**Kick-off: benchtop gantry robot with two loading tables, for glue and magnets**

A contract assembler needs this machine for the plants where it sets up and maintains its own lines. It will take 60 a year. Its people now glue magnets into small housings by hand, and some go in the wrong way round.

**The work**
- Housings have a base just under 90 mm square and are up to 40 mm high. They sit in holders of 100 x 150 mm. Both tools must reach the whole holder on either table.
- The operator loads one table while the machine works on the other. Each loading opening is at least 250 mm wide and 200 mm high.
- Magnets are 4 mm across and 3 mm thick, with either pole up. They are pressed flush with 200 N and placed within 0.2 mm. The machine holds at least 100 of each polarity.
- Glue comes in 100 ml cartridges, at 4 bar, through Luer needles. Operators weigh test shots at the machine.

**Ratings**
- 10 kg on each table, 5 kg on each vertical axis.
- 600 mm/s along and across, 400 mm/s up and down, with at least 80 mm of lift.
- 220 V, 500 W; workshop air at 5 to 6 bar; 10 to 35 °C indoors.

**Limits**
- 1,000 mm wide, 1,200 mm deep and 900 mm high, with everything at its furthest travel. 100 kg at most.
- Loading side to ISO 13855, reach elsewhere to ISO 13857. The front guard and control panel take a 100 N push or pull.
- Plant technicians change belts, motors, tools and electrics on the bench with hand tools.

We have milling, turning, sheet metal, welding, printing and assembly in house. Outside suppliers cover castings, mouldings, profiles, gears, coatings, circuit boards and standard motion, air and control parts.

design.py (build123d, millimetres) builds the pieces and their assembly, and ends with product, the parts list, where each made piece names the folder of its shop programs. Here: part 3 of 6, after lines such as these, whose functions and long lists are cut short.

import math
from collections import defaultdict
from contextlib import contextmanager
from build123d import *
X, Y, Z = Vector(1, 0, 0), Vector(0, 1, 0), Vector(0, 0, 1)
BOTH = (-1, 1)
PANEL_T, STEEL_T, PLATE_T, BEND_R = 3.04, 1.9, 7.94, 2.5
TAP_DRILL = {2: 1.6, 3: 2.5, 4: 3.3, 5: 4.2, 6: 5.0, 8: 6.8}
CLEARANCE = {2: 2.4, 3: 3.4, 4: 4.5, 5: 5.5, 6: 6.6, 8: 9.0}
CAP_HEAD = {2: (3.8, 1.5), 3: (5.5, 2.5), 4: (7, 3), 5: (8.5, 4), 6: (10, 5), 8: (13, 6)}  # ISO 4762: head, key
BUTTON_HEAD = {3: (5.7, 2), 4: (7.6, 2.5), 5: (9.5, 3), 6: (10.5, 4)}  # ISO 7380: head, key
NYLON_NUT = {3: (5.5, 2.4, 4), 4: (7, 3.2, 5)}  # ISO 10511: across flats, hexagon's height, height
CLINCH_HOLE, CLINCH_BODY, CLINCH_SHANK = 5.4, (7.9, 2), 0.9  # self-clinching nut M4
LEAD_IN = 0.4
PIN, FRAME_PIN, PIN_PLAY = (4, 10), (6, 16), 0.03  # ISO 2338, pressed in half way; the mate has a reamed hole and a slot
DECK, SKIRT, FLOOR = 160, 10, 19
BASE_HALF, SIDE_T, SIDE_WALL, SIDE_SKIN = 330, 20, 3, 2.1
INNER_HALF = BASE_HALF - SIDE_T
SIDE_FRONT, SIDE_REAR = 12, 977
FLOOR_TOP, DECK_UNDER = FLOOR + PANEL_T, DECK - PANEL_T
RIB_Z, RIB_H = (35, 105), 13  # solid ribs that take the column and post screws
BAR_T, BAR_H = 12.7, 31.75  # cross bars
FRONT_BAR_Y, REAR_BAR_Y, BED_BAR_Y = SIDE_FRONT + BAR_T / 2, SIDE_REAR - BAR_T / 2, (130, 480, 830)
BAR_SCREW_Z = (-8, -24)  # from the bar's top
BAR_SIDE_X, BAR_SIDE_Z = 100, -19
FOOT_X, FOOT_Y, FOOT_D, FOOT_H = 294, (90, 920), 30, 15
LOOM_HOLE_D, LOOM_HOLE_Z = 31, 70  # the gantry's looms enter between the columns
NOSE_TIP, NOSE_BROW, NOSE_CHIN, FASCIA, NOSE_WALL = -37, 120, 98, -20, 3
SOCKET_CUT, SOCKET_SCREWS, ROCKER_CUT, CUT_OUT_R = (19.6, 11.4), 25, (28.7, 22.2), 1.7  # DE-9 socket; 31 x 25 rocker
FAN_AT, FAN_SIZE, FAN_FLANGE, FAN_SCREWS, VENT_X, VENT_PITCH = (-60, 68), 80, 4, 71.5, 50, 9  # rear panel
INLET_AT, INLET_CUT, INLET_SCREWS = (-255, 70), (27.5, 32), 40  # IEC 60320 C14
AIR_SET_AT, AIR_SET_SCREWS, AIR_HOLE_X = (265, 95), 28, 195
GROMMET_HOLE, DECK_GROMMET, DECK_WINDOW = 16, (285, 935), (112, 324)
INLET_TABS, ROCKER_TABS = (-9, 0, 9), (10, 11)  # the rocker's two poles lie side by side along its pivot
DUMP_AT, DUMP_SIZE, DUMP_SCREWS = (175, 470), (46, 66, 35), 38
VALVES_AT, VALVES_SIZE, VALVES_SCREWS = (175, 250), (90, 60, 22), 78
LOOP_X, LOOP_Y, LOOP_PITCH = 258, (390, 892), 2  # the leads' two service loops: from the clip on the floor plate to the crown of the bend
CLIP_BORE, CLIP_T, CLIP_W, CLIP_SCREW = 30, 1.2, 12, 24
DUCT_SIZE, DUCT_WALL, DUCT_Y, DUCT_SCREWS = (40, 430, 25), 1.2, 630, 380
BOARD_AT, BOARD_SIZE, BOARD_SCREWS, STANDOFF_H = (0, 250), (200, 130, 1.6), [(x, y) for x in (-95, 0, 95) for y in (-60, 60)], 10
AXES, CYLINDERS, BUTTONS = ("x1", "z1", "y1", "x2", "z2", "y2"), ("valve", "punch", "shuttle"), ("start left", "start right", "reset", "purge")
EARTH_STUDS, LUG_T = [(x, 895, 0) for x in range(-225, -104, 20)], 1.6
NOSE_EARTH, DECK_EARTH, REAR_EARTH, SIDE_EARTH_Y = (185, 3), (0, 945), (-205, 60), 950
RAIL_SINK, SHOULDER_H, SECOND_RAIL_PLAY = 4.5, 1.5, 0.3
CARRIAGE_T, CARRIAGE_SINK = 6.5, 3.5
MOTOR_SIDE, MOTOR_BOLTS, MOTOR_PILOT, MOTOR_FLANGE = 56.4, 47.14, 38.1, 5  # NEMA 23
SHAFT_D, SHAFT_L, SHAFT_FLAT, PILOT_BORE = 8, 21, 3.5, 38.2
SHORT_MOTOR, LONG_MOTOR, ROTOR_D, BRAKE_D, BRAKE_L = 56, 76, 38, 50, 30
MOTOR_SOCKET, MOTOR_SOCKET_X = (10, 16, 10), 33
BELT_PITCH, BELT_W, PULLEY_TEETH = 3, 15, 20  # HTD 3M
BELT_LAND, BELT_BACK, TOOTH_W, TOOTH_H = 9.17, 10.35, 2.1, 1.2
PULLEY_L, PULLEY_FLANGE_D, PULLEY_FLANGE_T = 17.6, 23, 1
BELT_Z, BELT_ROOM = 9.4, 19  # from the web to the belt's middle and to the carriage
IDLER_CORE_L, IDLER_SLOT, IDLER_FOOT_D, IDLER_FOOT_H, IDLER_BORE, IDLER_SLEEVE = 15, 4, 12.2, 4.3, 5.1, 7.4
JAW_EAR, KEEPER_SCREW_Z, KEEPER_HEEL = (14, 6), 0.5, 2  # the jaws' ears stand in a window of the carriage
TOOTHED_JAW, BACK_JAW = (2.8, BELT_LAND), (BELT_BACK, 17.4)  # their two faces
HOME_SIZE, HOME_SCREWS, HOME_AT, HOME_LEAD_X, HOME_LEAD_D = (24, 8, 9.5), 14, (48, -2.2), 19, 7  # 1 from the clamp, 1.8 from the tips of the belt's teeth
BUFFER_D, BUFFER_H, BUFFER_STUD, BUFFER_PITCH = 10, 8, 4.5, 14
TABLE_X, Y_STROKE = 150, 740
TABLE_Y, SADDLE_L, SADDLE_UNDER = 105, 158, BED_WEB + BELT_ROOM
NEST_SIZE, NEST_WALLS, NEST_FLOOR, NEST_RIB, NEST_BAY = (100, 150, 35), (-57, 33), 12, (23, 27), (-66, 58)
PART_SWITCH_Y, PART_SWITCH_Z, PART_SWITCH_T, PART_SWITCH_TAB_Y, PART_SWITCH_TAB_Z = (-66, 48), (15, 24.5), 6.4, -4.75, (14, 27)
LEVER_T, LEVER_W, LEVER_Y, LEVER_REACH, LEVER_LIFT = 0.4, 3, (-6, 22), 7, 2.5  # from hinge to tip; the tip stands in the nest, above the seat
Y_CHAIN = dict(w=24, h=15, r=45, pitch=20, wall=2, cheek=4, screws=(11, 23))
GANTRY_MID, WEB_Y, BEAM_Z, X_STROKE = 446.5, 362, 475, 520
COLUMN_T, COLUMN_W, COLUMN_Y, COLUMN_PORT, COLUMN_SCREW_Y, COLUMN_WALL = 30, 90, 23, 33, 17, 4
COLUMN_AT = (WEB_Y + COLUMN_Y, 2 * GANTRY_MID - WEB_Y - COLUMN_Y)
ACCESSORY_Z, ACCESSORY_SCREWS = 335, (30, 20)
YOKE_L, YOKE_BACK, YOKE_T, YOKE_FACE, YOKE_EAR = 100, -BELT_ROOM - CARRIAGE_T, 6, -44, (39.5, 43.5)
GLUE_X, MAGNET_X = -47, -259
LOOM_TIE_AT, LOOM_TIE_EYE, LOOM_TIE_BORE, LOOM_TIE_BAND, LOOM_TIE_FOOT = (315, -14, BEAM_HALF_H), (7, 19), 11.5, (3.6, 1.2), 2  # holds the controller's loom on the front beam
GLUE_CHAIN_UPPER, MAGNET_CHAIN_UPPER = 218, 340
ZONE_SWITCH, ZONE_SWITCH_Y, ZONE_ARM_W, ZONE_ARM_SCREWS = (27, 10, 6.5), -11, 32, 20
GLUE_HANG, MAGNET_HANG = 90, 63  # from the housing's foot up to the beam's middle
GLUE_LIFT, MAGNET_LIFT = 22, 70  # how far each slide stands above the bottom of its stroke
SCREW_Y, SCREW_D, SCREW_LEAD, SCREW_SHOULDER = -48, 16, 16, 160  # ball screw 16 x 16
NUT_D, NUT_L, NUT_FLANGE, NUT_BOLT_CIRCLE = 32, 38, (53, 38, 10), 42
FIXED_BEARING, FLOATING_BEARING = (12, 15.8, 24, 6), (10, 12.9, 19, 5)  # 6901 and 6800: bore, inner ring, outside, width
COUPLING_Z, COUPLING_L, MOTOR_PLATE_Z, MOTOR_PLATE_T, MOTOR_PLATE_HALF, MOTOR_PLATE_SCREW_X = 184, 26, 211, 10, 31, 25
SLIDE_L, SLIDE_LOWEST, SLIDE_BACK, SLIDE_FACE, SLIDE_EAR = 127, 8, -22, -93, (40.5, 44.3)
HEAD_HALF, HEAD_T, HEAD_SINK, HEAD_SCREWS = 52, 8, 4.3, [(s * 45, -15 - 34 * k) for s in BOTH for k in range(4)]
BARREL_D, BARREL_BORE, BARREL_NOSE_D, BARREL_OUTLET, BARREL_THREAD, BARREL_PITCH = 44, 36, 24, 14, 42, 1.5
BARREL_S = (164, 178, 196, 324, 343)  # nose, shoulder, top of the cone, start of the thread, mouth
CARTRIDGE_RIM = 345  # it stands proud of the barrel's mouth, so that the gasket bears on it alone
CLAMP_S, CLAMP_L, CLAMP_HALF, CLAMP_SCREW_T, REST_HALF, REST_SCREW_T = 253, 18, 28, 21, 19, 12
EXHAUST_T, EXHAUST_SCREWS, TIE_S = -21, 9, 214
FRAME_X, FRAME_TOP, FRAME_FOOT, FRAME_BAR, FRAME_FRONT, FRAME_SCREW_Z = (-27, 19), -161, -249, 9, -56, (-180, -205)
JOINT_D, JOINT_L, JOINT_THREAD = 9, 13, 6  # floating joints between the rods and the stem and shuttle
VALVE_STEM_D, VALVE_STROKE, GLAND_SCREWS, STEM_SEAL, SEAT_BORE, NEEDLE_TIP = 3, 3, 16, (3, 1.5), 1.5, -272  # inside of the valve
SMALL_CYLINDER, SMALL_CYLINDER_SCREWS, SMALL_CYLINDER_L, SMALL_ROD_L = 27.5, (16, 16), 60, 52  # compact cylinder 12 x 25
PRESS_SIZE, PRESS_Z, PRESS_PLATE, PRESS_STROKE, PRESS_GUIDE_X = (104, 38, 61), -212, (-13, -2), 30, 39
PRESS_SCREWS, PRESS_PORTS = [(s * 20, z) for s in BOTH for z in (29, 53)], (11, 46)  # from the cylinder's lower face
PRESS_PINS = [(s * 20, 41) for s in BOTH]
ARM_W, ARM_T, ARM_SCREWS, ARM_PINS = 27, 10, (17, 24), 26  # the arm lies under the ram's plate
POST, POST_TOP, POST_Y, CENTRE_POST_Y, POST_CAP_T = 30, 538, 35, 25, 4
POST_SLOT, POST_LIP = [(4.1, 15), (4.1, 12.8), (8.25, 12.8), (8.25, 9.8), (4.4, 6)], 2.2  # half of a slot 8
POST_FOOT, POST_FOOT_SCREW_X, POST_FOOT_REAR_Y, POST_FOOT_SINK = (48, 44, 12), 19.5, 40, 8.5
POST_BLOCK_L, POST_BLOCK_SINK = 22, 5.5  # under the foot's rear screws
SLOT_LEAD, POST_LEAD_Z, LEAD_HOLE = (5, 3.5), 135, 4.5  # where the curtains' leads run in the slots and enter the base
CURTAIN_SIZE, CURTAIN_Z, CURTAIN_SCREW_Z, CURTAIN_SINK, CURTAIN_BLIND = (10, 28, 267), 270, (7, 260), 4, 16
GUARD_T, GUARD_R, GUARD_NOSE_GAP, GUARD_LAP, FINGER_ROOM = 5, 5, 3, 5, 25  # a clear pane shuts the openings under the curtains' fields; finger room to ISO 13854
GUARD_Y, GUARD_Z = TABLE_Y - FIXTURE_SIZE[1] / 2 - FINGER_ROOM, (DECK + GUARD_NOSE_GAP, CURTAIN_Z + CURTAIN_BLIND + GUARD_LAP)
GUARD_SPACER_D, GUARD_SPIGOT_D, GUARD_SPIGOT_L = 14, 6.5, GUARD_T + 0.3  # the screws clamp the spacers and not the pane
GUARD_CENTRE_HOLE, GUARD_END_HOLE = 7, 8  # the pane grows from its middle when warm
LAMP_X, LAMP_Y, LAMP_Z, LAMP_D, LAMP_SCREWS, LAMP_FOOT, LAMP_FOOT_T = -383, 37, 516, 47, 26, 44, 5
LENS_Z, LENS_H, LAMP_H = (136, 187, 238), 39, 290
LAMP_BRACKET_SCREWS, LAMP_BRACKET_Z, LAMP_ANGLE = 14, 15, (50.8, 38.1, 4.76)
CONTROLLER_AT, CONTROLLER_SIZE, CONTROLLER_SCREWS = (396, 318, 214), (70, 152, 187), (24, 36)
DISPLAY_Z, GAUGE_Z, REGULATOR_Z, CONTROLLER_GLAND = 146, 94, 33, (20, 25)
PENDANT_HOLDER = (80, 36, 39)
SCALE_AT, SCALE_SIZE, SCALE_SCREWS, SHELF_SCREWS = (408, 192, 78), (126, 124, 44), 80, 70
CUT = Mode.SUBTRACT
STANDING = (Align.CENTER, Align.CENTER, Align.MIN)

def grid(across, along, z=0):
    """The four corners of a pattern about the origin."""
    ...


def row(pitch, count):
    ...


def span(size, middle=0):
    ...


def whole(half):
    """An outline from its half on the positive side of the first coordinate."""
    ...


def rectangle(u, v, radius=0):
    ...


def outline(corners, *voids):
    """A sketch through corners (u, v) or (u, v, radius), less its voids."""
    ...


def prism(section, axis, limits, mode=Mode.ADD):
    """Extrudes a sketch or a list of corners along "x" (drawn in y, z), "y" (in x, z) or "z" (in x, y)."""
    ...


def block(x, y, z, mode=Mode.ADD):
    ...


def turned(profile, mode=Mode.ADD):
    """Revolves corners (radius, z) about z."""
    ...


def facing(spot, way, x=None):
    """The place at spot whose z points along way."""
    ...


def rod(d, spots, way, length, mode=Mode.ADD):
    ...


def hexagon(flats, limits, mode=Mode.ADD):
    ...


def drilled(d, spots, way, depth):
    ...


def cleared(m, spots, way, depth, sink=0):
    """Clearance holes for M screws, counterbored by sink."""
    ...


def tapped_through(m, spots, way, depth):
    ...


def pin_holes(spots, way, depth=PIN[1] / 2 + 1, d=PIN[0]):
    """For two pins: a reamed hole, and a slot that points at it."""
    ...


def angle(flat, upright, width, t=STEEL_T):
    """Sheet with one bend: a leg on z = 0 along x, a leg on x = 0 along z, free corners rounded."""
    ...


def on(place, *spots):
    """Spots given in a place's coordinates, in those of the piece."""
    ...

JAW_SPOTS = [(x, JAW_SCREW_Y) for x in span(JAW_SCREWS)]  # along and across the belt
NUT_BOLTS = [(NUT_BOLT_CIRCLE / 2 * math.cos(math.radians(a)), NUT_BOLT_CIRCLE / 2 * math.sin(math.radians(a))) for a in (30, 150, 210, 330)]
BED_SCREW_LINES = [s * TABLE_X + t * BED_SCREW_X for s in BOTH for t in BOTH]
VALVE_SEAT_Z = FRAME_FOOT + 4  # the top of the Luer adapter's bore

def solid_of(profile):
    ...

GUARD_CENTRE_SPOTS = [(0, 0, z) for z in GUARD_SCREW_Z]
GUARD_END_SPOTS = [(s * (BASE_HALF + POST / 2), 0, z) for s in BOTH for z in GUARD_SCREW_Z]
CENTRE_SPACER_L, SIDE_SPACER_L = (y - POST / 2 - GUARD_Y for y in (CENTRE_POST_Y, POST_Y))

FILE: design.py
def make_guard_pane():
    """y = 0 on its back. The nests are loaded over its top edge, through the curtains"""
    with BuildPart() as pane:
        prism(rectangle(span(2 * (BASE_HALF + POST)), GUARD_Z, GUARD_R), "y", (-GUARD_T, 0))
        drilled(GUARD_CENTRE_HOLE, GUARD_CENTRE_SPOTS, -Y, GUARD_T)
        drilled(GUARD_END_HOLE, GUARD_END_SPOTS, -Y, GUARD_T)
    return pane.part


def guard_spacer_profile(length):
    """From the spigot's tip to the post; z = 0 on the shoulder behind the pane."""
    spigot, rim = GUARD_SPIGOT_D / 2, GUARD_SPACER_D / 2
    return [(spigot, GUARD_SPIGOT_L), (spigot, 0), (rim, 0), (rim, -length)]


def guard_spacer(length):
    with BuildPart() as spacer:
        turned([(CLEARANCE[4] / 2, GUARD_SPIGOT_L), *guard_spacer_profile(length), (CLEARANCE[4] / 2, -length)])
    return spacer.part


def make_centre_guard_spacer():
    return guard_spacer(CENTRE_SPACER_L)


def make_side_guard_spacer():
    return guard_spacer(SIDE_SPACER_L)


OUTER_HALF = BASE_HALF + COLUMN_T


def make_lamp_bracket():
    reach, drop = -LAMP_X - OUTER_HALF, LAMP_Z - BEAM_Z - LAMP_BRACKET_Z
    flat, upright, t = LAMP_ANGLE
    with BuildPart() as bracket:
        prism([(0, 0), (flat, 0), (flat, t), (t, t), (t, upright), (0, upright)], "y", span(LAMP_FOOT))
        cleared(3, on(Pos(reach, 0, 0), *grid(LAMP_SCREWS, LAMP_SCREWS)), Z, t)
        drilled(10, [(reach, 0, 0)], Z, t)
        cleared(4, [(0, y, drop) for y in span(LAMP_BRACKET_SCREWS)], X, t)
    return bracket.part


CONTROLLER_BACK = CONTROLLER_AT[1] + CONTROLLER_SIZE[1]


def make_controller_bracket():
    """One leg behind the controller, the other on the rear column"""
    out, back = CONTROLLER_AT[0] - OUTER_HALF, COLUMN_AT[1] - CONTROLLER_BACK
    with BuildPart() as bracket:
        angle(out + 22, back + 25, 70)
        cleared(4, on(Pos(out, 0, 0), *grid(*CONTROLLER_SCREWS)), Z, STEEL_T)
        cleared(3, [(0, up, back + along) for along, up, _ in grid(*ACCESSORY_SCREWS)], X, STEEL_T)
    return bracket.part


def make_pendant_holder():
    (w, h, depth), t = PENDANT_HOLDER, STEEL_T
    with BuildPart() as holder:
        prism(whole([(w / 2, 0, BEND_R + t), (w / 2, depth), (w / 2 - t, depth), (w / 2 - t, t, BEND_R)]), "y", span(h))
        prism(rectangle(span(h), (-depth, depth), 2), "x", span(w), Mode.INTERSECT)
        cleared(3, grid(*ACCESSORY_SCREWS), Z, t)
    return holder.part


SHELF_Z = SCALE_AT[2] - STEEL_T


def make_scale_shelf():
    out, up = SCALE_AT[0] - BASE_HALF, RIB_Z[1] - SHELF_Z
    with BuildPart() as shelf:
        angle(out + SCALE_SIZE[0] / 2, up + 10, SCALE_SIZE[1])
        cleared(4, on(Pos(out, 0, 0), *grid(SCALE_SCREWS, SCALE_SCREWS)), Z, STEEL_T)
        cleared(4, [(0, y, up) for y in span(SHELF_SCREWS)], X, STEEL_T)
    return shelf.part



ORIGIN = [(0, 0, 0)]


def shank(m, length):
    return [(m / 2, 0), (m / 2, 0.12 * m - length), (0.38 * m, -length), (0, -length)]


def make_cap_screw(m, length):
    head, key = CAP_HEAD[m]
    with BuildPart() as screw:
        turned([(0, m), (head / 2 - 0.1 * m, m), (head / 2, 0.9 * m), (head / 2, 0), *shank(m, length)])
        hexagon(key, (0.45 * m, m), CUT)
    return screw.part


def make_button_screw(m, length):
    (head, key), high = BUTTON_HEAD[m], 0.55 * m
    with BuildPart() as screw:
        turned([(0, high), (0.65 * key, high), (0.45 * head, 0.4 * high), (head / 2, 0.15 * high), (head / 2, 0), *shank(m, length)])
        hexagon(key, (0.4 * high, high), CUT)
    return screw.part


def make_set_screw(m, length):
    with BuildPart() as screw:
        turned([(0, 0), *shank(m, length)])
        hexagon(m / 2, (-0.4 * m, 0), CUT)
    return screw.part


def make_thumb_screw(m, length, head, high):
    with BuildPart() as screw:
        turned([(0, high), (head / 2, high, 1), (head / 2, 4, 1), (m, 4), (m, 0), *shank(m, length)])
        with Locations((0, 0, high / 2)), PolarLocations(head / 2 + 0.6, 12):
            Cylinder(1.4, high, mode=CUT)
    return screw.part


def make_ring(bore, outside, length):
    with BuildPart() as ring:
        turned(rectangle((bore / 2, outside / 2), (0, length)))
    return ring.part


def make_nylon_nut(m):
    flats, steel, high = NYLON_NUT[m]
    with BuildPart() as nut:
        hexagon(flats, (0, steel))
        turned([(0, steel), (0.47 * flats, steel), (0.4 * flats, high), (0, high)])
        drilled(m, ORIGIN, Z, high)
    return nut.part


def make_clinch_nut():
    (d, high), r = CLINCH_BODY, CLINCH_HOLE / 2
    with BuildPart() as nut:
        turned([(2, -CLINCH_SHANK), (r, -CLINCH_SHANK), (r, 0), (d / 2, 0), (d / 2, high), (2, high)])
    return nut.part


def make_bush(hole, wall, panel):
    """A slit cable bush that snaps in behind the panel; the collar lies under z = 0."""
    r, catch = hole / 2 - 0.05, panel + 0.1
    with BuildPart() as bush:
        turned([(r - wall, -1), (r + 0.8, -1), (r + 0.8, 0), (r, 0), (r, catch), (hole / 2 + 0.4, catch), (r - 0.1, catch + 1.5), (r - wall, catch + 1.5)])
        block(span(2 * hole), span(1.2), (0, catch + 2), CUT)
    return bush.part


def make_dowel(d, length):
    return solid_of([(0.4 * d, length), (d / 2, length - 0.1 * d), (d / 2, 0.1 * d), (0.4 * d, 0)])


def rail_section(rail, play=0):
    w, n, h = rail["w"] / 2 + play, rail["waist"] / 2 + play, rail["h"]
    return whole([(w, -play), (w, 0.45 * h), (n, 0.58 * h), (n, 0.68 * h), (w, 0.8 * h), (w, h + play)])


def make_rail(rail, length, holes):
    spots = [(x, 0, rail["h"]) for x in row(rail["pitch"], holes)]
    with BuildPart() as bar:
        prism(rail_section(rail), "x", span(length))
        drilled(3.5, spots, -Z, rail["h"])
        drilled(6, spots, -Z, RAIL_SINK)
    return bar.part


def make_guide_block(rail):
    length, width = rail["block"]
    with BuildPart() as guide:
        block(span(rail["steel"]), span(width), (rail["gap"], rail["top"]))
        block(span(length), span(width - 0.8), (rail["gap"], rail["top"] - 0.5))  # end caps and wipers
        prism(rail_section(rail, 0.05), "x", span(length), CUT)
        drilled(3, grid(*rail["holes"], rail["top"]), -Z, rail["deep"])
    return guide.part


def rotor_length(length):
    return 0.6 * (length - 26)


def make_stepper(length, brake=0):
    """NEMA 23: the flange on z = 0, the body below it."""
    half, notch = MOTOR_SIDE / 2, MOTOR_BOLTS / 2 - 4.8
    with BuildPart() as motor:
        prism(rectangle(span(MOTOR_SIDE), span(MOTOR_SIDE), 4), "z", (-MOTOR_FLANGE, 0))
        prism(whole([(notch, half), (notch, notch, 4), (half, notch), (half, -notch), (notch, -notch, 4), (notch, -half)]), "z", (-length, -MOTOR_FLANGE))
        rod(MOTOR_PILOT, ORIGIN, Z, 1.6)
        if brake:
            rod(BRAKE_D, [(0, 0, -length)], -Z, brake)
            block((20, 34), (5, 13), (6 - length - brake, 14 - length - brake))
        block(span(MOTOR_SOCKET[0], MOTOR_SOCKET_X), span(MOTOR_SOCKET[1]), (-length, MOTOR_SOCKET[2] - length))
        drilled(5.1, grid(MOTOR_BOLTS, MOTOR_BOLTS), -Z, MOTOR_FLANGE)
        drilled(SHAFT_D + 0.1, [(0, 0, 1.6)], -Z, length - 2.3)
        turned(rectangle((0, ROTOR_D / 2 + 0.1), span(rotor_length(length) + 0.2, -length / 2)), CUT)
    return motor.part


def make_stepper_shaft(length):
    with BuildPart() as shaft:
        turned(rectangle((0, ROTOR_D / 2), span(rotor_length(length), -length / 2)))
        turned([(0, 4 - length), (SHAFT_D / 2, 4 - length), (SHAFT_D / 2, SHAFT_L - LEAD_IN), (SHAFT_D / 2 - LEAD_IN, SHAFT_L), (0, SHAFT_L)])
        block((SHAFT_FLAT, SHAFT_D), span(SHAFT_D), (SHAFT_L - 15, SHAFT_L), CUT)
    return shaft.part


def pulley_rim():
    face = PULLEY_L - 2 * PULLEY_FLANGE_T
    rod(2 * BELT_LAND, [(0, 0, -face / 2)], Z, face)
    with PolarLocations(BELT_LAND - 0.25, PULLEY_TEETH):
        Cylinder(0.97, face, mode=CUT)
    rod(PULLEY_FLANGE_D, [(0, 0, -PULLEY_L / 2), (0, 0, face / 2)], Z, PULLEY_FLANGE_T)


def make_drive_pulley():
    with BuildPart() as pulley:
        pulley_rim()
        drilled(SHAFT_D, [(0, 0, -PULLEY_L / 2)], Z, PULLEY_L)
        tapped_through(4, ORIGIN, X, BELT_BACK)
    return pulley.part


IDLER_BEARINGS = [(r, z + up) for z in (IDLER_FOOT_H, 10.5) for r, up in ((IDLER_SLEEVE / 2, 0), (6.5, 0), (6.5, 4), (IDLER_SLEEVE / 2, 4))]  # two 695 and their spacers


def make_idler_pulley():
    with BuildPart() as pulley:
        pulley_rim()
        turned([(r, z - BELT_Z) for r, z in ((0, 0), (6.55, 0), (6.55, IDLER_FOOT_H + 4.05), (5.5, IDLER_FOOT_H + 4.05), (5.5, 10.45), (6.55, 10.45), (6.55, BELT_ROOM), (0, BELT_ROOM))], CUT)
    return pulley.part


def make_idler_bearings():
    with BuildPart() as core:
        turned([(IDLER_BORE / 2, IDLER_FOOT_H), *IDLER_BEARINGS[1:], (IDLER_SLEEVE / 2, IDLER_CORE_L), (IDLER_BORE / 2, IDLER_CORE_L)])
    return core.part


def make_belt(centres):
    """Its two ends meet in the clamp. Drawn from the land to the back, without teeth"""
    with BuildPart() as belt:
        with BuildSketch():
            with Locations((centres / 2, 0)):
                SlotCenterToCenter(centres, 2 * BELT_BACK)
                SlotCenterToCenter(centres, 2 * BELT_LAND, mode=CUT)
        extrude(amount=BELT_W / 2, both=True)
    return belt.part


def make_home_switch():
    with BuildPart() as switch:
        prism(rectangle(span(HOME_SIZE[0]), span(HOME_SIZE[1]), 1), "z", (0, HOME_SIZE[2]))
        cleared(3, [(x, 0, 0) for x in span(HOME_SCREWS)], Z, HOME_SIZE[2])
    return switch.part


def make_zone_switch():
    """It senses through its top."""
    l, w, h = ZONE_SWITCH
    with BuildPart() as switch:
        prism(rectangle(span(l), span(w), 1), "z", (0, h))
        cleared(3, [(x, 0, h) for x in span(HOME_SCREWS)], -Z, h, CARRIAGE_SINK)
    return switch.part


def make_buffer():
    with BuildPart() as buffer:
        turned([(0, BUFFER_H), (BUFFER_D / 2, BUFFER_H, 1.5), (BUFFER_D / 2, 0), *shank(3, BUFFER_STUD)])
    return buffer.part


LOCK_NUT_Z = SCREW_SHOULDER + 2 * FIXED_BEARING[3]


def make_ball_screw():
    low, high, top = FLOATING_BEARING[0] / 2, FIXED_BEARING[0] / 2, COUPLING_Z + 12
    return solid_of([(4.5, top), (5, top - LEAD_IN), (5, COUPLING_Z - 1), (high, COUPLING_Z - 1), (high, SCREW_SHOULDER), (SCREW_D / 2, SCREW_SHOULDER),
                     (SCREW_D / 2, 1), (6.2, 1), (6.2, 0), (low, 0), (low, -FLOATING_BEARING[3]), (low - LEAD_IN, -FLOATING_BEARING[3] - LEAD_IN)])


def make_ball_nut():
    across, flats, thick = NUT_FLANGE
    with BuildPart() as nut:
        rod(across, ORIGIN, -Z, thick)
        block(span(across), span(flats), (-thick, 0), Mode.INTERSECT)
        rod(NUT_D, ORIGIN, Z, NUT_L - thick)
        drilled(SCREW_D + 0.1, [(0, 0, -thick)], Z, NUT_L)
        cleared(4, [(x, y, 0) for x, y in NUT_BOLTS], -Z, thick)
    return nut.part


def make_lock_nut():
    with BuildPart() as nut:
        rod(15.5, ORIGIN, Z, 4)
        hexagon(17, (4, 9.5))
        drilled(FIXED_BEARING[0], ORIGIN, Z, 10)
    return nut.part


def make_coupling():
    """Without the slits and screws of its clamping hubs"""
    with BuildPart() as coupling:
        turned([(5, 0), (12.5, 0), (12.5, 10), (10.5, 10), (10.5, 16), (12.5, 16), (12.5, COUPLING_L), (SHAFT_D / 2, COUPLING_L), (SHAFT_D / 2, 14), (5, 14)])
    return coupling.part


def chain_links(chain, stations):
    """Two cheeks and their cross bars through stations (x, z, angle of the outward normal); the first link is the end bracket."""
    half, wall, width = chain["h"] / 2, chain["wall"], chain["w"]

    def spot(k, part, out):
        ends = [(x + out * math.cos(a), z + out * math.sin(a)) for x, z, a in stations[k:k + 2]]
        return tuple(p + part * (q - p) for p, q in zip(*ends))

    links = range(len(stations) - 1)
    edges = [[spot(k, part, side * out) for k in links for part, out in ((0, half - 2 * wall), (0.05, half), (0.95, half))] + [spot(links[-1], 1, side * (half - 2 * wall))] for side in BOTH]
    cheek = outline(edges[0] + edges[1][::-1])
    bars = Sketch([Face(Wire.make_polygon([spot(k, part, side * out) for part, out in ((a, half), (1 - a, half), (1 - a, half - wall), (a, half - wall))]))
                   for k in links[1:] for side, a in ((1, 0.12), (-1, 0.25))])
    for s in BOTH:
        prism(cheek, "y", sorted((s * width / 2, s * (width / 2 - chain["cheek"]))))
    prism(bars, "y", span(width - 2 * chain["cheek"]))
    x, floor = stations[0][0], stations[0][1] - half
    block((x, stations[1][0] - 2), span(width - chain["cheek"]), (floor, floor + wall))
    cleared(3 if chain is Y_CHAIN else 4, [(x + d, 0, floor) for d in chain["screws"]], Z, wall)


def straight_run(chain, start, end, z, normal):
    first = start + sum(chain["screws"])
    count = max(round((end - first) / chain["pitch"]), 1)
    return [(start, z, normal)] + [(first + (end - first) * k / count, z, normal) for k in range(count + 1)]


def chain_bend(chain):
    """From the top of the bend round to its foot; the bend's centre stands over x = 0."""
    radius = chain["r"] - chain["h"] / 2
    count = round(math.pi * radius / chain["pitch"])
    return [(radius * math.cos(a), chain["r"] + radius * math.sin(a), a) for a in (math.pi / 2 - math.pi * k / count for k in range(count + 1))]


def make_chain_fixed_run(chain, start, end=0):
    """The run that lies still. On a table's chain it has the foot of the bend; on a beam it runs on under the bend"""
    with BuildPart() as run:
        chain_links(chain, straight_run(chain, start, end, chain["h"] / 2, -math.pi / 2) + ([] if end else chain_bend(chain)[-2:-4:-1]))
        if not end:
            block((0, chain["r"]), span(chain["w"]), (chain["h"], 2 * chain["r"]), CUT)
    return run.part


def make_chain_moving_run(chain, length):
    """The upper run and the bend."""
    with BuildPart() as run:
        chain_links(chain, straight_run(chain, -length, 0, 2 * chain["r"] - chain["h"] / 2, math.pi / 2) + chain_bend(chain)[1:])
        block((-length, chain["r"]), span(chain["w"]), (-1, chain["h"] + 0.5), CUT)
    return max(run.part.solids(), key=lambda solid: solid.volume)


def make_part_switch():
    """x = 0 on the nest's side; the plunger stands above the nest."""
    with BuildPart() as switch:
        block((0, PART_SWITCH_T), (-7, 7), (10, 31))
        block((1.5, 4.5), (-3, 3), (31, NEST_SIZE[2] + 2))
        for z in PART_SWITCH_TAB_Z:
            block((PART_SWITCH_T, PART_SWITCH_T + 4), span(2.5, PART_SWITCH_TAB_Y), span(1, z))
        cleared(2, [(0, 0, z) for z in PART_SWITCH_Z], X, PART_SWITCH_T)
    return switch.part


def make_switch_lever(hand):
    """It lies on the plunger and is cranked into the nest, where the seated work presses it down."""
    (hinge, tip), top, low, width = [hand * y for y in LEVER_Y], NEST_SIZE[2] + 2, NEST_RIB[1] + LEVER_LIFT, span(LEVER_W, 3)
    with BuildPart() as lever:
        block(width, (hinge, hinge + hand * LEVER_T), (31, top))
        block(width, (hinge, tip + hand * LEVER_W / 2), (top, top + LEVER_T))
        prism([(-LEVER_REACH, low), (width[0], low), (width[0], top), (width[0] + LEVER_T, top), (width[0] + LEVER_T, low - LEVER_T), (-LEVER_REACH, low - LEVER_T)], "y", span(LEVER_W, tip))
    return lever.part


def make_small_cylinder(ports, adjuster=0):
    """Bore 12: the rod leaves the face z = 0 downward, the ports face -y."""
    length = SMALL_CYLINDER_L
    with BuildPart() as body:
        prism(rectangle(span(SMALL_CYLINDER), span(SMALL_CYLINDER), 3), "z", (0, length))
        if adjuster:
            rod(18, [(0, 0, length)], Z, adjuster)
        drilled(6.1, ORIGIN, Z, length - 12)
        drilled(4, grid(*SMALL_CYLINDER_SCREWS), Z, 8)
        drilled(5, [(0, -SMALL_CYLINDER / 2, z) for z in ports], Y, 5)
    return body.part


def make_small_rod(out):
    with BuildPart() as piston:
        rod(6, [(0, 0, -out)], Z, SMALL_ROD_L)
        drilled(3, [(0, 0, -out)], Z, 8)
    return piston.part


def make_floating_joint():
    """z = 0 on the rod's end. Stud and socket in one"""
    with BuildPart() as joint:
        rod(3, ORIGIN, Z, JOINT_THREAD)
        hexagon(5.5, (-2, 0))
        turned([(0, -2), (JOINT_D / 2, -2, 1), (JOINT_D / 2, 4 - JOINT_L, 1), (0, 4 - JOINT_L)])
        hexagon(5.5, (-JOINT_L, 4 - JOINT_L))
        drilled(3, [(0, 0, -JOINT_L)], Z, JOINT_THREAD + 1)
    return joint.part


PRESS_RODS = [(x, 0, 0) for x in row(PRESS_GUIDE_X, 3)]


def make_press_cylinder():
    w, t, h = PRESS_SIZE
    with BuildPart() as body:
        prism(rectangle(span(w), span(t), 2), "z", (0, h))
        with Locations(*[(x, s * t / 2, h / 2) for x in (-30, -11, 11, 30) for s in BOTH]):
            Box(3, 4, h, mode=CUT)  # switch grooves
        drilled(12.1, PRESS_RODS, Z, h - 3)
        cleared(5, [(x, t / 2, z) for x, z in PRESS_SCREWS], -Y, t)
        pin_holes([(x, t / 2, z) for x, z in PRESS_PINS], -Y)
        drilled(5, [(0, -t / 2, z) for z in PRESS_PORTS], Y, 5)
    return body.part


def make_press_ram():
    w, t, h = PRESS_SIZE
    with BuildPart() as ram:
        block(span(w), (-t / 2, t / 2 - 1), PRESS_PLATE)
        rod(12, [(x, 0, PRESS_PLATE[1]) for x, _, _ in PRESS_RODS], Z, h - 3 - PRESS_PLATE[1])
        drilled(4, grid(*ARM_SCREWS, PRESS_PLATE[0]), Z, 8)
        pin_holes([(0, y, PRESS_PLATE[0]) for y in span(ARM_PINS)], Z)
    return ram.part


def make_straight_fitting():
    with BuildPart() as fitting:
        hexagon(9, (0, 4))
        turned([(0, 15), (4, 15), (4, 4), (2.5, 4), *shank(5, 4)[1:]])
        drilled(2.5, [(0, 0, -4)], Z, 19)
        drilled(4, [(0, 0, 15)], -Z, 9)
    return fitting.part


ELBOW_OUT, ELBOW_ARM = 11, 15


def make_elbow_fitting():
    """The tube leaves along +x."""
    with BuildPart() as fitting:
        hexagon(8, (0, 4))
        turned([(0, 18), (3.8, 18, 1), (3.8, 4), (2.5, 4), *shank(5, 4)[1:]])
        rod(9, [(-4.5, 0, ELBOW_OUT)], X, ELBOW_ARM + 4.5)
        drilled(2.2, [(0, 0, -4)], Z, ELBOW_OUT + 4)
        drilled(4, [(ELBOW_ARM, 0, ELBOW_OUT)], -X, ELBOW_ARM + 2)
    return fitting.part


def make_luer_adapter():
    """M5 to Luer lock; the top of its bore is the valve's seat."""
    with BuildPart() as adapter:
        hexagon(8, (-3, 0))
        rod(5, ORIGIN, Z, VALVE_SEAT_Z - FRAME_FOOT)
        rod(4, ORIGIN, -Z, 9)
        drilled(SEAT_BORE, [(0, 0, -9)], Z, 14)
    return adapter.part


def make_needle():
    tip = NEEDLE_TIP - FRAME_FOOT
    with BuildPart() as needle:
        turned([(2, -3.5), (4.5, -3.5), (4.5, -5), (3.2, -5.5), (2.8, -11), (0.64, -13), (0.64, tip), (0.42, tip), (0.42, -10), (2, -9.5)])
    return needle.part


CARTRIDGE_TIP = 146


def make_cartridge():
    r, floor, mouth = BARREL_BORE / 2 - 0.2, BARREL_S[2], CARTRIDGE_RIM
    with BuildPart() as cartridge:
        turned([(2, CARTRIDGE_TIP), (5, CARTRIDGE_TIP), (6, BARREL_S[0]), (6, floor), (r, floor), (r, mouth), (r - 1.3, mouth), (r - 1.3, floor + 2), (2, floor + 2)])
        drilled(5, [(0, 0, CARTRIDGE_TIP)], Z, 6)
    return cartridge.part


def make_cartridge_piston():
    r = BARREL_BORE / 2 - 1.5
    with BuildPart() as piston:
        turned([(0, 0), (r, 0, 2), (r, 16), (r - 1.2, 16), (r - 1.2, 2), (0, 2)])
    return piston.part


def make_o_ring(bore, cord):
    with BuildPart() as ring:
        Torus((bore + cord) / 2, cord / 2)
    return ring.part


EXHAUST_DEPTH = 19


def make_exhaust_valve():
    """Vents the cartridge after a shot. Origin on the clamp's face; its silencer lies along the barrel."""
    with BuildPart() as valve:
        prism(rectangle((-13, 10), (-EXHAUST_DEPTH, 0), 2), "z", (-16, 8))
        rod(24, [(7, -11, -16)], -Z, 42)
        with Locations(facing((7, -11, -58), -Z)):
            Cone(12, 15, 16, align=STANDING)
        cleared(3, [(0, 0, z) for z in span(EXHAUST_SCREWS)], -Y, EXHAUST_DEPTH)
        drilled(4, [(6, -10, 8)], -Z, 8)
        drilled(4, [(7, -11, -74)], Z, 8)
        block((7, 21), (-17, -5), (-56, -44))
        drilled(5, [(21, -11, -50)], -X, 5)
    return valve.part


def make_cable_tie():
    """Round the barrel and the exhaust valve's silencer."""
    def band(over):
        with BuildSketch(mode=Mode.PRIVATE) as hull:
            wheels = (Vector(0, 0), BARREL_D / 2 + over), (Vector(EXHAUST_T + 7, -CLAMP_HALF - 11), 12 + over)
            turn = math.degrees(math.acos((wheels[0][1] - wheels[1][1]) / wheels[1][0].length))
            left, right = ([centre + wheels[1][0].normalized().rotate(Axis.Z, s * turn) * r for centre, r in wheels] for s in BOTH)
            Polygon(*left, *right[::-1], align=None)
            for centre, r in wheels:
                with Locations(centre):
                    Circle(r)
        return hull.sketch

    with BuildPart() as tie:
        prism(band(1.2), "z", span(3.6))
        block((14, 21), (-25, -18), span(7))
        prism(band(0), "z", span(7), CUT)
    return tie.part


def make_foot():
    with BuildPart() as foot:
        turned([(0, -FOOT_H), (FOOT_D / 2 - 2, -FOOT_H, 1), (FOOT_D / 2, 0), (4, 0), (4, 19), (3, 20), (0, 20)])
    return foot.part


def make_grommet(hole, bore, panel):
    r = hole / 2
    with BuildPart() as grommet:
        turned([(bore / 2, -2), (r, -2), (r + 0.9, 0), (r, 0), (r, panel), (r + 2, panel), (r + 2, panel + 2), (bore / 2, panel + 2)])
    return grommet.part


def make_push_button():
    with BuildPart() as button:
        turned([(0, 2.3), (7, 2.3), (7, 1), (7.6, 1), (7.6, 2), (10, 2), (11, 0.8), (11, 0), (9.5, 0), (9.5, -16), (8.5, -16), (8.5, -30), (0, -30)])
    return button.part


def make_button_nut():
    with BuildPart() as nut:
        hexagon(22, (-NOSE_WALL - 3, -NOSE_WALL))
        drilled(19, ORIGIN, -Z, 10)
    return nut.part


def make_stop_body():
    """The barrel with its yellow collar and guard."""
    with BuildPart() as body:
        turned([(0, 8), (16.5, 8), (16.5, 24), (19, 24), (20, 2), (26, 2, 1), (26, 0), (11, 0), (11, -14), (9.5, -14), (9.5, -30), (0, -30)])
        for s in BOTH:
            block((s * 3.5, s * 30), (-30, 8), (9, 30), CUT)
    return body.part


def make_stop_mushroom():
    with BuildPart() as head:
        turned([(0, 8), (8, 8), (8, 15), (15, 15), (15, 23, 3), (0, 25.5)])
    return head.part


def make_rocker_housing():
    w, h = ROCKER_CUT[0] - 0.3, ROCKER_CUT[1] - 0.3
    with BuildPart() as housing:
        prism(rectangle(span(31), span(25), 1), "z", (0, 2.2))
        prism(rectangle(span(w), span(h), 1.7), "z", (-17, 0))
        prism(whole([(w / 2 + 0.6, -NOSE_WALL), (w / 2 - 1, -12)]), "y", span(8))  # snap wings
        block(span(23), span(17), (-4, 3), CUT)
        drilled(2.1, [(0, -9.2, -1.5)], Y, 18.4)
        for x, y, _ in grid(*ROCKER_TABS):
            block(span(0.8, x), span(6.3, y), (-26, -17))
    return housing.part


def make_rocker():
    with BuildPart() as rocker:
        prism([(-11.3, -4), (11.3, -4), (11.3, 6), (0, 3.6), (-11.3, 3)], "y", span(16.6))
        rod(2, [(0, -9.1, -1.5)], Y, 18.2)
    return rocker.part


def d_shape(width, height):
    return whole([(width / 2, height / 2, 2), (width / 2 - 1.4, -height / 2, 2)])


def make_socket_shell():
    with BuildPart() as shell:
        prism(rectangle(span(31), span(12.5), 2), "z", (0, 1))
        prism(d_shape(18.5, 10.5), "z", (-8, 6))
        prism(d_shape(16.5, 8.5), "z", (1, 6), CUT)
        cleared(3, [(x, 0, 0) for x in span(SOCKET_SCREWS)], Z, 1)
    return shell.part


def make_socket_insert():
    with BuildPart() as insert:
        prism(d_shape(16.5, 8.5), "z", (1, 6.2))
        drilled(1.1, [(x, 1.4, 6.2) for x in row(2.77, 5)] + [(x, -1.4, 6.2) for x in row(2.77, 4)], -Z, 4)
    return insert.part


def supply_screws(supply):
    return [(x, 8 - supply["size"][1] / 2, 18) for x in row(9.5, 7)]


def make_supply(supply):
    """The terminals face -y."""
    w, l, h = supply["size"]
    with BuildPart() as case:
        block(span(w), span(l), (0, h))
        block(span(w - 6), (-l / 2, 17 - l / 2), (16, h), CUT)
        rod(6, supply_screws(supply), -Z, 2)
        with Locations(*[(x, 20, h) for x in row(8, 9)]):
            Box(3, l / 2, 2, mode=CUT)
        drilled(supply["m"], grid(*supply["screws"]), Z, 4)
    return case.part


FLANGE_T = 4


def terminal_screws(size, ways):
    (l, w, h), (rows, count) = size, ways
    return [(x, s * (w / 2 - 5), h - 6.5) for s in BOTH[:rows] for x in row((l - 30) / count, count)]


def make_flanged_unit(size, screws, ways):
    """A case with a screw flange at each end and one or two rows of screw terminals, the first toward -y."""
    l, w, h = size
    with BuildPart() as case:
        block(span(l), span(w), (0, FLANGE_T))
        block(span(l - 18), span(w), (0, h))
        for s in BOTH[:ways[0]]:
            block(span(l - 24), (s * w / 2, s * (w / 2 - 10)), (h - 8, h), CUT)
        rod(3.5, terminal_screws(size, ways), -Z, 1.5)
        cleared(4, [(x, 0, 0) for x in span(screws)], Z, FLANGE_T)
    return case.part


DUMP_PORT_Z, DUMP_COIL_H = 18, 16

def make_dump_valve():
    """Air enters at +y and leaves at -y; coil and silencer stand on top."""
    l, w, h = DUMP_SIZE
    with BuildPart() as valve:
        block(span(l), span(w), (0, FLANGE_T))
        block(span(l - 20), span(w), (0, h))
        block(span(22), (-w / 2, 0), (h, h + DUMP_COIL_H))
        rod(13, [(0, w / 4, h)], Z, DUMP_COIL_H)
        rod(12, [(0, -w / 2 - 14, DUMP_PORT_Z)], Y, w + 28)
        cleared(4, [(x, 0, 0) for x in span(DUMP_SCREWS)], Z, FLANGE_T)
    return valve.part


def make_loom_clip():
    """A P-clip: origin under its screw, the loom along y."""
    centre = (CLIP_SCREW, -CLIP_W / 2, CLIP_BORE / 2 + CLIP_T)
    with BuildPart() as clip:
        block((-6, CLIP_SCREW), span(CLIP_W), (0, 2 * CLIP_T))
        rod(CLIP_BORE + 2 * CLIP_T, [centre], Y, CLIP_W)
        drilled(CLIP_BORE, [centre], Y, CLIP_W)
        cleared(4, ORIGIN, Z, 2 * CLIP_T)
    return clip.part


def make_loom_tie():
    """A cable tie on a screw mount: origin under its screw, the loom along x."""
    (x, z), (w, t) = LOOM_TIE_EYE, LOOM_TIE_BAND
    with BuildPart() as tie:
        prism(rectangle((-4, x + w / 2), span(8), 1), "z", (0, LOOM_TIE_FOOT))
        block(span(w, x), span(4), (0, z + LOOM_TIE_BORE))
        rod(LOOM_TIE_BORE + 2 * t, [(x - w / 2, 0, z)], X, w)
        drilled(LOOM_TIE_BORE, [(x - w / 2, 0, z)], X, w)
        cleared(3, ORIGIN, Z, LOOM_TIE_FOOT)
    return tie.part


def make_loom_duct():
    w, l, h = DUCT_SIZE
    with BuildPart() as duct:
        prism(whole([(w / 2, 0), (w / 2, h), (w / 2 - DUCT_WALL, h), (w / 2 - DUCT_WALL, DUCT_WALL)]), "y", span(l))
        for y in span(DUCT_SCREWS):
            prism(rectangle(span(3.6), span(10, y), 1.7), "z", (0, DUCT_WALL), CUT)
    return duct.part


VALVE_OUTLETS = [(x, y, VALVES_SIZE[2] + 37) for x in row(19, 3) for y in span(19)]


def make_valve_island():
    l, w, h = VALVES_SIZE
    with BuildPart() as island:
        block(span(l), span(w), (0, FLANGE_T))
        block(span(l - 24), span(w), (0, h))
        for x, name in zip(row(19, 3), CYLINDERS):
            block(span(18, x), (-w / 2 - 38, w / 2 + 38 * (name == "shuttle")), (h, h + 27))
        rod(10, VALVE_OUTLETS, -Z, 10)
        rod(12, [(0, -w / 2 - 14, h / 2)], Y, w + 28)
        cleared(4, [(x, 0, 0) for x in span(VALVES_SCREWS)], Z, FLANGE_T)
    return island.part


def make_standoff():
    with BuildPart() as standoff:
        hexagon(5.5, (0, STANDOFF_H))
        rod(3, ORIGIN, -Z, 4)
        drilled(3, [(0, 0, STANDOFF_H)], -Z, 6)
    return standoff.part


def make_earth_lug():
    with BuildPart() as lug:
        prism(rectangle((-4, 9), span(8), 3), "z", (0, LUG_T))
        rod(4.2, [(7, 0, 2.2)], X, 7)
        drilled(4.3, ORIGIN, Z, LUG_T)
    return lug.part


def make_fan():
    """Frame and rotor in one"""
    with BuildPart() as fan:
        for z in (0, 25 - FAN_FLANGE):
            prism(rectangle(span(FAN_SIZE), span(FAN_SIZE), 4), "z", (z, z + FAN_FLANGE))
        rod(FAN_SIZE - 1, ORIGIN, Z, 25)
        drilled(FAN_SIZE - 4, ORIGIN, Z, 25)
        rod(32, [(0, 0, 2)], Z, 23)
        block(span(FAN_SIZE - 2), span(4), (23, 25))
        with Locations((0, 0, 12)), PolarLocations(25, 7):
            Box(22, 18, 1.2, rotation=(40, 0, 0))
        drilled(4.3, grid(FAN_SCREWS, FAN_SCREWS), Z, 25)
    return fan.part


def make_mains_inlet():
    with BuildPart() as inlet:
        prism(whole([(15.5, 18, 2), (25, 4, 2), (25, -4, 2), (15.5, -18, 2)]), "z", (0, 3))
        prism(rectangle(span(INLET_CUT[0] - 0.4), span(INLET_CUT[1] - 0.4), 2), "z", (-32, 0))
        prism(whole([(12, -3), (12, 8), (7, 13)]), "z", (-14, 3), CUT)
        for x, y in ((-7, 3), (0, 7), (7, 3)):
            block(span(2, x), span(4, y), (-14, 0))
        for x in INLET_TABS:
            block(span(0.8, x), span(6.3), (-40, -32))
        block(span(22), (-14, -6), (3, 4))  # fuse drawer
        cleared(3, [(x, 0, 0) for x in span(INLET_SCREWS)], Z, 3)
    return inlet.part


def make_air_set():
    """Shut-off valve and filter regulator; y = 0 on the panel."""
    with BuildPart() as unit:
        prism(rectangle(span(40), (0, 40), 3), "z", span(30))
        rod(30, [(0, 20, -72)], Z, 112)
        rod(14, [(-32, 20, 0)], X, 64)
        rod(28, [(0, 40, 0)], Y, 10)
        drilled(4, [(x, 0, 0) for x in span(AIR_SET_SCREWS)], Y, 8)
    return unit.part


def make_post_cap():
    with BuildPart() as cap:
        prism(rectangle(span(POST), span(POST), 2), "z", (0, POST_CAP_T))
        rod(TAP_DRILL[8] + 0.08, ORIGIN, -Z, 8)
    return cap.part


def make_slot_nut():
    """For slot 8; x = 0 on the post's face."""
    with BuildPart() as nut:
        block((-POST_LIP - 3, -POST_LIP), span(15), span(12))
        block((-POST_LIP, -0.6), span(7.8), span(12))
        drilled(4, ORIGIN, -X, 6)
    return nut.part


def make_curtain_bar():
    t, w, h = CURTAIN_SIZE
    with BuildPart() as bar:
        prism(rectangle((0, t), span(w), 2), "z", (0, h))
        for z in (0, h - 13):
            prism(rectangle((0, t), span(w + 1), 1), "z", (z, z + 13))  # end caps
        block((t - 1, t), span(12), (CURTAIN_BLIND, h - CURTAIN_BLIND), CUT)
        cleared(4, [(t, 0, z) for z in CURTAIN_SCREW_Z], -X, t, CURTAIN_SINK)
        drilled(3.2, [(t / 2, -w / 2 - 0.5, z) for z in CURTAIN_SCREW_Z], Y, 1.5)
    return bar.part


def make_curtain_window():
    t, _, h = CURTAIN_SIZE
    with BuildPart() as window:
        block((t - 1, t), span(12), (CURTAIN_BLIND, h - CURTAIN_BLIND))
    return window.part


def make_lamp_body():
    r = LAMP_D / 2
    waists = [p for z in LENS_Z for p in ((r, z), (r - 3, z), (r - 3, z + LENS_H), (r, z + LENS_H))]
    with BuildPart() as lamp:
        prism(rectangle(span(LAMP_FOOT), span(LAMP_FOOT), 6), "z", (0, LAMP_FOOT_T))
        turned([(0, LAMP_FOOT_T), (12, LAMP_FOOT_T), (11, 20), (11, 80), (7, 81), (7, 94), (10, 96), (11, 105), (r - 1, 106, 2), *waists, (r, LAMP_H, 3), (0, LAMP_H)])
        rod(34, [(0, -12, 37)], Y, 24)  # folding knuckle
        rod(7, [(0, -14, 37)], Y, 28)
        cleared(3, grid(LAMP_SCREWS, LAMP_SCREWS), Z, LAMP_FOOT_T)
    return lamp.part


def make_controller_case():
    """Origin under the middle of its front."""
    w, l, h = CONTROLLER_SIZE
    with BuildPart() as case:
        prism(rectangle(span(w), (0, h), 3), "y", (-2, l))
        prism(rectangle(span(w - 4), (2, h - 2), 2), "y", (-2, 0), CUT)
        rod(16, on(Pos(0, l / 2, 0), *grid(w - 24, l - 24)), -Z, 9)
        rod(14, [(*CONTROLLER_GLAND, h)], Z, 6)
        drilled(40, [(0, 0, GAUGE_Z)], Y, 10)
        drilled(8, [(0, 0, REGULATOR_Z)], Y, 10)
        drilled(4, [(x, l, ACCESSORY_Z - CONTROLLER_AT[2] + z) for x, z, _ in grid(*CONTROLLER_SCREWS)], -Y, 8)
    return case.part


def make_display():
    with BuildPart() as display:
        prism(rectangle(span(52), span(42), 3), "z", (0, 3))
        block((2, 22), span(26), (2.4, 3), CUT)
    return display.part


def make_keypad():
    with BuildPart() as keys:
        rod(8, [(-5, y, 3) for y in span(13, 3)], Z, 1.5)
        block(span(1, -5), span(13, 3), (3, 3.3))
    return keys.part


def make_gauge_bezel():
    with BuildPart() as bezel:
        turned([(0, -10), (20, -10), (20, 0), (22, 0), (22, 6, 2), (18, 6), (18, 2), (0, 2)])
    return bezel.part


def make_gauge_dial():
    with BuildPart() as dial:
        turned(rectangle((1, 18), (2, 3)))
        with Locations((0, 0, 3)), PolarLocations(15, 11, -45, 270, endpoint=True):
            Box(3.5, 0.6, 0.6, mode=CUT)
    return dial.part


def make_gauge_pointer():
    with BuildPart() as pointer:
        prism([(5, 7), (7, 5), (-10, -10.5), (-10.5, -10)], "z", (3, 3.8))
        rod(2, [(0, 0, 2)], Z, 2)
    return pointer.part


def make_regulator_knob():
    with BuildPart() as knob:
        turned([(0, -10), (4, -10), (4, 0), (14, 0), (14, 10), (12.5, 26, 2), (0, 26)])
        with Locations((0, 0, 19)), PolarLocations(14.3, 12):
            Cylinder(1.8, 16, mode=CUT)
    return knob.part


def make_scale_body():
    w, l, h = SCALE_SIZE
    with BuildPart() as body:
        prism(rectangle(span(w), span(l), 5), "z", (0, h))
        chamfer(body.edges().group_by(Axis.Z)[-1], 2)
        prism(rectangle(span(w - 26), span(l - 20), 4), "z", (h, h + 8))
        prism(rectangle(span(w - 14), span(l), 3), "z", (h + 8, h + 12))
        drilled(4, grid(SCALE_SCREWS, SCALE_SCREWS), Z, 10)
    return body.part


def make_scale_pan():
    w, l, h = SCALE_SIZE
    with BuildPart() as pan:
        prism(rectangle(span(w - 20), span(l - 6), 3), "z", (h + 12, h + 13))
    return pan.part


# ======== Assembly: each step places its copies, and so gives the bodies and the order

PLACES = defaultdict(list)
BODIES = defaultdict(list, frame=[])
ORDER, JOINS, JOINTS, STOPS, COUPLES, DRIVES, TOOLS = [], [], [], [], [], [], []
BENCHES = [ORDER]
HERE, HALF_TURN, UPSIDE_DOWN = Location(), Rot(0, 0, 180), Rot(180, 0, 0)


def listed(vector):
    return [round(v, 4) + 0 for v in vector]


class Station:
    """A place on a body, at which pieces are fitted in its own coordinates."""

    def __init__(self, place, body="frame"):
        self.place, self.body = place, body

    def at(self, place=HERE, body=None):
        return Station(self.place * place, body or self.body)

    def point(self, spot=(0, 0, 0)):
        return listed(on(self.place, spot)[0])

    def way(self, direction):
        return listed((on(self.place, direction)[0] - self.place.position).normalized())

    def copy(self, piece, place=HERE):
        PLACES[piece].append(self.place * place)
        BODIES[self.body].append(f"{piece}-{len(PLACES[piece])}")
        return BODIES[self.body][-1]

    def step(self, copies, source, travel):
        BENCHES[-1].append({"put": copies, "from": self.way(source), "travel": travel})
        return list(copies)

    def put(self, piece, source, travel, *places):
        return self.step([self.copy(piece, place) for place in places or [HERE]], source, travel)

    def screws(self, piece, spots, head):
        """Screws that bear at spots, their heads toward head."""
        length = int(piece.rpartition("x")[2])
        return self.put(piece, head, length + 10, *[facing(p, head) for p in spots])

    def bolts(self, piece, spots, head, grip):
        """Screws through a grip, with nylon-insert nuts."""
        self.screws(piece, spots, head)
        for p in spots:
            self.put(f"Nylon nut {piece.split()[-1].partition('x')[0]}", -head, 10, facing(Vector(p) - head * grip, -head))

    def pins(self, host, spots, out, piece="Locating pin"):
        """Pins that are pressed half way into the host, and stand toward out."""
        length = (PIN if piece == "Locating pin" else FRAME_PIN)[1]
        JOINS.extend([pin, host, "press"] for pin in self.put(piece, out, length, *[facing(Vector(p) - out * length / 2, out) for p in spots]))

    def pair(self, fixed, moving, body, source, travel, place=HERE):
        """The fixed and the moving part of one bought unit."""
        return self.step([self.copy(fixed), self.at(body=body).copy(moving, place)], source, travel)

    @contextmanager
    def bench(self, name, source, travel):
        """What is fitted inside this block is built aside, and goes in as one."""
        BENCHES.append([])
        yield
        steps = BENCHES.pop()
        BENCHES[-1].append({"group": name, "steps": steps})
        self.step([f"@{name}"], source, travel)

    def joint(self, name, kind, axis, limits=None):
        """The body of that name moves on this station's."""
        JOINTS.append({"name": name, "type": kind, "on": self.body, "moves": name, "at": self.point(), "axis": self.way(axis), **({"range": list(limits)} if limits else {})})

    def route(self, *corners, bend=None):
        return [(self.body, p, bend) for p in on(self.place, *corners)]


BASE = Station(HERE)
TRAY = BASE.at(Pos(0, 0, FLOOR_TOP))
BEDS = {s: BASE.at(Pos(s * TABLE_X, 0, DECK)) for s in BOTH}
TABLES = {s: BEDS[s].at(Pos(0, TABLE_Y, 0), axis) for s, axis in zip(BOTH, ("y1", "y2"))}
BEAMS = {n: BASE.at(Pos(0, GANTRY_MID, 0) * turn * Pos(0, WEB_Y - GANTRY_MID, BEAM_Z)) for n, turn in ((1, HERE), (2, HALF_TURN))}
POSES = {1: (GLUE_X, GLUE_HANG, GLUE_LIFT, GLUE_CHAIN_UPPER), 2: (MAGNET_X, MAGNET_HANG, MAGNET_LIFT, MAGNET_CHAIN_UPPER)}
CARRIAGES = {n: BEAMS[n].at(Pos(POSES[n][0], 0, 0), f"x{n}") for n in BEAMS}
HOUSINGS = {n: CARRIAGES[n].at(Pos(0, YOKE_FACE, -POSES[n][1])) for n in BEAMS}
SLIDES = {n: HOUSINGS[n].at(Pos(0, 0, SLIDE_LOWEST + POSES[n][2]), f"z{n}") for n in BEAMS}
HEADS = {n: SLIDES[n].at(Pos(0, SLIDE_FACE, SLIDE_L)) for n in BEAMS}


def fit_earth_studs(wall, thickness, spots=ORIGIN):
    """The lugs lie on z = 0 of the wall, on bare metal, and point along its y."""
    wall.put("Earth lug", Z, 20, *[Pos(p) * Rot(0, 0, 90) for p in spots])
    wall.at(Pos(0, 0, -thickness)).bolts("Button screw M4x12", spots, -Z, thickness + LUG_T)


def fit_loom_clip(station):
    station.put("Loom clip", Z, 20)
    station.screws("Button screw M4x10", [(0, 0, 2 * CLIP_T)], Z)


def fit_frame():
    bars = (*BED_BAR_Y, REAR_BAR_Y)
    BASE.put("Left side", Z, 200, Pos(-INNER_HALF, 0, 0))
    BASE.put("Front bar", X, 60, Pos(0, FRONT_BAR_Y, DECK_UNDER))
    BASE.put("Post block", Y, 30, *[Pos(s * POST_FOOT_SCREW_X, SIDE_FRONT + BAR_T, DECK_UNDER) for s in BOTH])
    BASE.screws("Cap screw M5x20", [(s * POST_FOOT_SCREW_X, SIDE_FRONT + POST_BLOCK_SINK, DECK_UNDER + BAR_SIDE_Z) for s in BOTH], -Y)
    BASE.put("Cross bar", X, 60, *[Pos(0, y, DECK_UNDER) for y in bars])
    for s in BOTH:
        if s > 0:
            BASE.put("Right side", X, 60, Pos(INNER_HALF, 0, 0))
        BASE.screws("Cap screw M6x16", [(s * (INNER_HALF + SIDE_WALL), y, DECK_UNDER + z) for y in (FRONT_BAR_Y, *bars) for z in BAR_SCREW_Z], X * s)
        side = "Right side-1" if s > 0 else "Left side-1"
        for piece, y, z in (("Loom bush", GANTRY_MID, LOOM_HOLE_Z), ("Side lead bush", POST_Y, POST_LEAD_Z)):
            JOINS.append([*BASE.put(piece, X * -s, 30, facing((s * INNER_HALF, y, z), X * s)), side, "snap"])
        BASE.pins(side, [(s * BASE_HALF, y, z) for y in COLUMN_AT for z in RIB_Z], X * s, "Frame pin")
        fit_loom_clip(BASE.at(facing((s * (LOOP_X - CLIP_SCREW), BED_BAR_Y[-1], DECK_UNDER - BAR_H), -Z, X * s)))
        earth = BASE.at(facing((s * INNER_HALF, SIDE_EARTH_Y, RIB_Z[1]), X * -s, -Y))
        earth.put("Earth lug", Z, 20)
        earth.screws("Cap screw M4x10", [(0, 0, LUG_T)], Z)
    BASE.put("Foot", -Z, 30, *[Pos(s * FOOT_X, y, FOOT_H) for s in BOTH for y in FOOT_Y])
    BASE.put("Deck", Z, 40, Pos(0, 0, DECK_UNDER))
    fit_earth_studs(BASE.at(Pos(*DECK_EARTH, DECK_UNDER) * UPSIDE_DOWN), PANEL_T)
    BASE.screws("Button screw M4x10", [(x, REAR_BAR_Y, DECK) for x in BED_SCREW_LINES], Z)
    BASE.put("Grommet", Z, 20, *[Pos(s * DECK_GROMMET[0], DECK_GROMMET[1], DECK_UNDER) for s in BOTH])


def fit_belt_drive(drive, jaws, centres, web, motor, belt, rated, peak):
    """Motor, idler, tensioner, home switch and belt; the carriage's clamp grips the run at +y."""
    axis = jaws.body
    flange, wheel = drive.at(Pos(centres, 0, -web)), drive.at(Pos(centres, 0, BELT_Z), f"{axis} motor")
    parts = flange.pair(f"{motor} motor", f"{motor} motor shaft", wheel.body, -Z, 110)
    flange.screws("Cap screw M4x10", grid(MOTOR_BOLTS, MOTOR_BOLTS, -MOTOR_FLANGE), -Z)
    pulley, = wheel.put("Drive pulley", Z, 50)
    wheel.screws("Set screw M4x4", [(SHAFT_FLAT + 4, 0, 0)], X)
    drive.put("Tension block", *((-Z, 60) if motor == "Y" else (-X, 60)), Pos(0, 0, -web))
    drive.put("Idler foot", Z, 50)
    idler = drive.pair("Idler bearings", "Idler pulley", f"{axis} idler", Z, 50, Pos(0, 0, BELT_Z))[1]
    drive.screws("Button screw M5x30", [(0, 0, IDLER_CORE_L)], Z)
    fit_switch(drive.at(Pos(*HOME_AT)))
    with drive.bench(f"{axis} belt", Z, 50):  # the slack loop is dropped over the pulleys' flanges
        clamp, = jaws.put("Belt clamp", Z, 30)
        band, = drive.put(belt, Z, 30, Pos(0, 0, BELT_Z))
        jaws.put("Belt keeper", Y, 30)
        jaws.screws("Cap screw M4x10", [(0, BACK_JAW[1] - HEAD_SINK, KEEPER_SCREW_Z)], Y)
    flange.joint(wheel.body, "hinge", Z)
    drive.joint(f"{axis} idler", "hinge", Z)
    turn = 360 / (PULLEY_TEETH * BELT_PITCH) * -Vector(drive.way(X)).dot(Vector(next(j["axis"] for j in JOINTS if j["name"] == axis)))
    COUPLES.append({"follows": wheel.body, "drive": axis, "ratio": turn, "between": [pulley, clamp], "belt": band})
    COUPLES.append({"follows": f"{axis} idler", "drive": wheel.body, "between": [idler, pulley], "belt": band})
    DRIVES.append({"joint": axis, "by": parts, "rated": rated, "peak": peak, "speed": 600})


def fit_lead_bush(station, wall, piece="Home lead bush"):
    JOINS.append([*station.put(piece, Z, 45, UPSIDE_DOWN), wall, "snap"])


def fit_switch(station, piece="Home switch", screw="Cap screw M3x14"):
    station.put(piece, Z, 90)
    station.screws(screw, [(x, 0, HOME_SIZE[2]) for x in span(HOME_SCREWS)], Z)


def screw_belt_clamp(jaws):
    jaws.screws("Cap screw M3x8", [(x, y, CARRIAGE_T - CARRIAGE_SINK) for x, y in JAW_SPOTS], Z)
